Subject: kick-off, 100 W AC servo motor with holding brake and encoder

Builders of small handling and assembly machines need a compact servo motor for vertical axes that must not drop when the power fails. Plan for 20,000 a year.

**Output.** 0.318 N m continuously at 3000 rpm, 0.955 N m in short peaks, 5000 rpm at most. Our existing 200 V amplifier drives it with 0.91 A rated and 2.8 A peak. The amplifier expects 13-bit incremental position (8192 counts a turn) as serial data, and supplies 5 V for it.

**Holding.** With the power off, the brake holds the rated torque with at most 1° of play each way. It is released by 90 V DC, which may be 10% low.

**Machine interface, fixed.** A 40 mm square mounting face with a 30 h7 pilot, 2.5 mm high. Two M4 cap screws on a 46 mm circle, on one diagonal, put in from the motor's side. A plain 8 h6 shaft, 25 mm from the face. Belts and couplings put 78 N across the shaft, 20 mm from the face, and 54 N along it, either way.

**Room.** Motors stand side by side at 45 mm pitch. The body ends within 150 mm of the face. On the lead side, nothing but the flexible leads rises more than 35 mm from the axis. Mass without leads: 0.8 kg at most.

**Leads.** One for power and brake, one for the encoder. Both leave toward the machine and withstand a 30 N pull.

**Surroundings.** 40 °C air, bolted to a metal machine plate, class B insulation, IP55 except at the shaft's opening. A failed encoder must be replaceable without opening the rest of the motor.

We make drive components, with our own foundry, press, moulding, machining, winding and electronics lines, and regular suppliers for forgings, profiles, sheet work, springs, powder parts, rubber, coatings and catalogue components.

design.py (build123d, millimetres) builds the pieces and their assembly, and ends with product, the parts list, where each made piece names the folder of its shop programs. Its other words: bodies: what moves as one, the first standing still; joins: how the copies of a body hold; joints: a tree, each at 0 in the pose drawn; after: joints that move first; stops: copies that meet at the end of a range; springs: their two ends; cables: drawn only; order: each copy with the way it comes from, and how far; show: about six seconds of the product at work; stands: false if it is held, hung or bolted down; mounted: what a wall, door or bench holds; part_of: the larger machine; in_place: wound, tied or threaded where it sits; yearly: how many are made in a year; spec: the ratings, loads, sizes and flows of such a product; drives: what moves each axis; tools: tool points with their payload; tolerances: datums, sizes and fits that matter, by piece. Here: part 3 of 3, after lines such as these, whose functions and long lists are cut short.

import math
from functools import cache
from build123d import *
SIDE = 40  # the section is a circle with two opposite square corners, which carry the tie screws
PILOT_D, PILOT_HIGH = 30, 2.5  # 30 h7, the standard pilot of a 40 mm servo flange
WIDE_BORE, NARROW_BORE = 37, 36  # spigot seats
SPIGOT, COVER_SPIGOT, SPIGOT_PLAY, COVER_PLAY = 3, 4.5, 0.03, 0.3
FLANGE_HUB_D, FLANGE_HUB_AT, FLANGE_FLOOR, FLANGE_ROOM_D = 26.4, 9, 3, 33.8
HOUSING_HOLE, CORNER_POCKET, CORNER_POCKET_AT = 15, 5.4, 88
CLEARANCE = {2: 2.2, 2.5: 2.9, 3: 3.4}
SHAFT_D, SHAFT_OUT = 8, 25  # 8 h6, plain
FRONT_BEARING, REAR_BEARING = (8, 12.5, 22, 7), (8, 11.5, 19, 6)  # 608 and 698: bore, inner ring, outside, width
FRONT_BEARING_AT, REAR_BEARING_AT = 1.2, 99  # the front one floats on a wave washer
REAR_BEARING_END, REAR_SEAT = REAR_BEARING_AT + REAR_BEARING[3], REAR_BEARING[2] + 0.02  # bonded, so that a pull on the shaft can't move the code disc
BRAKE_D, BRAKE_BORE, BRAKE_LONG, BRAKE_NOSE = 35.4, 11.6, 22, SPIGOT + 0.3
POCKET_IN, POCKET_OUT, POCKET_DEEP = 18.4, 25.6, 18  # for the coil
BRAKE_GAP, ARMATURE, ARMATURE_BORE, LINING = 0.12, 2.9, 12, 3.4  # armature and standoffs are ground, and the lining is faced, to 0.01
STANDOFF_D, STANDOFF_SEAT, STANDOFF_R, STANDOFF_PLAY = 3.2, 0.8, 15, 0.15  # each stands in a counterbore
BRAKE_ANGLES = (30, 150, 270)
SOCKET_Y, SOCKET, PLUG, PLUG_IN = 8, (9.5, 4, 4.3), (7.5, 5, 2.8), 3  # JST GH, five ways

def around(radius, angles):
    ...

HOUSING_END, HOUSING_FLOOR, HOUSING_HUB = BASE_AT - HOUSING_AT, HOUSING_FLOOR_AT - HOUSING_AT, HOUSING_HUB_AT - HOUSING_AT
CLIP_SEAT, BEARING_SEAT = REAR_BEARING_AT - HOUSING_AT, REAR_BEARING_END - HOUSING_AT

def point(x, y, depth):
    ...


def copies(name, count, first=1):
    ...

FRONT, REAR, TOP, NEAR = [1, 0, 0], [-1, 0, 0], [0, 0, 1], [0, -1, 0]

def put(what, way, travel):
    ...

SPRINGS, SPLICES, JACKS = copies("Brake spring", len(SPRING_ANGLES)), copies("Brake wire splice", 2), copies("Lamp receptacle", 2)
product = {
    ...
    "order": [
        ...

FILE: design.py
        put("@rear end", REAR, 55), put(copies("Tie screw, thread lock", 2), FRONT, 100),  # the press bears on the inner ring, through the housing's hole
        put("Encoder base-1", REAR, 15), put("Encoder LED-1", REAR, 15), put("Gap shim-1", REAR, 15), put("@code disc", REAR, 20),
        put("@encoder board", REAR, 10), put(copies("Encoder screw, thread lock", 3), REAR, 20),
        # Phasing: direct current from U to V holds the rotor, and the live encoder is read at its socket. The hub is turned to the edge of the U track, held there,
        # and its screw is tightened, all through the board's bore. What error is left is stored in the controller's EEPROM.
        put("Disc hub screw, thread lock-1", REAR, 15), put("Dust seal-1", REAR, 5),
        # Grommets and crimp rings go on the leads beforehand, and the sealant comes from a nozzle
        {"group": "wired cover", "steps": [
            {"put": ["Encoder cover-1"]}, put("Encoder lead grommet-1", TOP, 10), put("Encoder lead crimp ring-1", TOP, 10), put("Encoder lead holder-1", TOP, 15),
            {"put": ["Encoder holder sealant-1"], "in_place": "poured"}]},
        {"put": ["Board plug-1"], "path": [[0, 0, -PLUG_IN - 0.5], [-10, 0, 0]]}, put("@wired cover", REAR, 35), put(copies("Cover screw, thread lock", 2), REAR, 40),
        put("Earth lock washer-1", TOP, 10), put("Earth tag-1", TOP, 10), put("Earth screw-1", TOP, 10), put(SPLICES, TOP, 10),
        {"put": ["Seam sealant-1"], "in_place": "poured"}, put("Power lead holder-1", TOP, 15),
        put(copies("Holder screw, thread lock", 2), TOP, 20), {"put": ["Power holder sealant-1"], "in_place": "poured"},
        put(["Nameplate-1", "Approval label-1"], NEAR, 10), put(["Power plug-1", "Encoder plug-1"], TOP, 20),
    ],
    "show": [
        {"move": {"brake": BRAKE_GAP}, "seconds": 0.4},
        {"move": {"shaft": 1440}, "seconds": 2.4, "steady": True},
        {"move": {"shaft": 1350}, "seconds": 0.7},
        {"move": {"shaft": 0}, "seconds": 2.1},
        {"move": {"brake": 0}, "seconds": 0.4},
    ],
    "tolerances": {
        "Shaft": {"general": "ISO 2768-mK", "features": [
            {"at": [SHAFT_D / 2, 0, SHAFT_OUT / 2], "size": "h6", "position": 0.02, "ra": 0.4},
            {"at": [REAR_BEARING[0] / 2, 0, -REAR_BEARING_AT - REAR_BEARING[3] / 2], "size": [0, 0.007], "position": 0.01, "ra": 0.4}]},
        "Front flange": {"datums": [[0, PILOT_D / 2 + 2, 0], [PILOT_D / 2, 0, PILOT_HIGH / 2]], "features": [
            {"at": [PILOT_D / 2, 0, PILOT_HIGH / 2], "size": "h7", "ra": 1.6},
            {"at": [FRONT_BEARING[2] / 2, 0, -FLANGE_HUB_AT / 2], "size": "H7", "position": 0.04, "ra": 0.8}]},
        "Brake housing": {"datums": [[0, (WIDE_BORE + SIDE) / 4, 0], [WIDE_BORE / 2, 0, -SPIGOT / 2]], "features": [
            {"at": [REAR_SEAT / 2, 0, -(CLIP_SEAT + BEARING_SEAT) / 2], "size": "H7", "position": 0.03, "ra": 0.8},
            {"at": [HOUSING_HOLE / 2, 0, -(BEARING_SEAT + HOUSING_END) / 2], "size": "H7", "position": 0.03}]},
        "Brake magnet body": {"datums": [[(BRAKE_BORE + POCKET_IN) / 4, 0, -BRAKE_LONG]], "features": [  # the standoffs' seats set the gap
            {"at": [x, y - (CLEARANCE[2] + STANDOFF_D) / 4, STANDOFF_SEAT - BRAKE_LONG], "place": 0.02} for x, y in around(STANDOFF_R, BRAKE_ANGLES)]},
    },
    "spec": {"grams": 800, "volts": 200, "watts": 100, "ip": 55, "rpm": 5000,
             "loads": [{"on": "Shaft-1", "newtons": 78, "way": [0, 0, -1], "at": point(0, 0, -20)}, {"on": "Shaft-1", "newtons": 54, "way": REAR, "at": point(0, 0, -SHAFT_OUT)},
                       {"joint": "shaft", "newton_metres": 0.955}]},
}
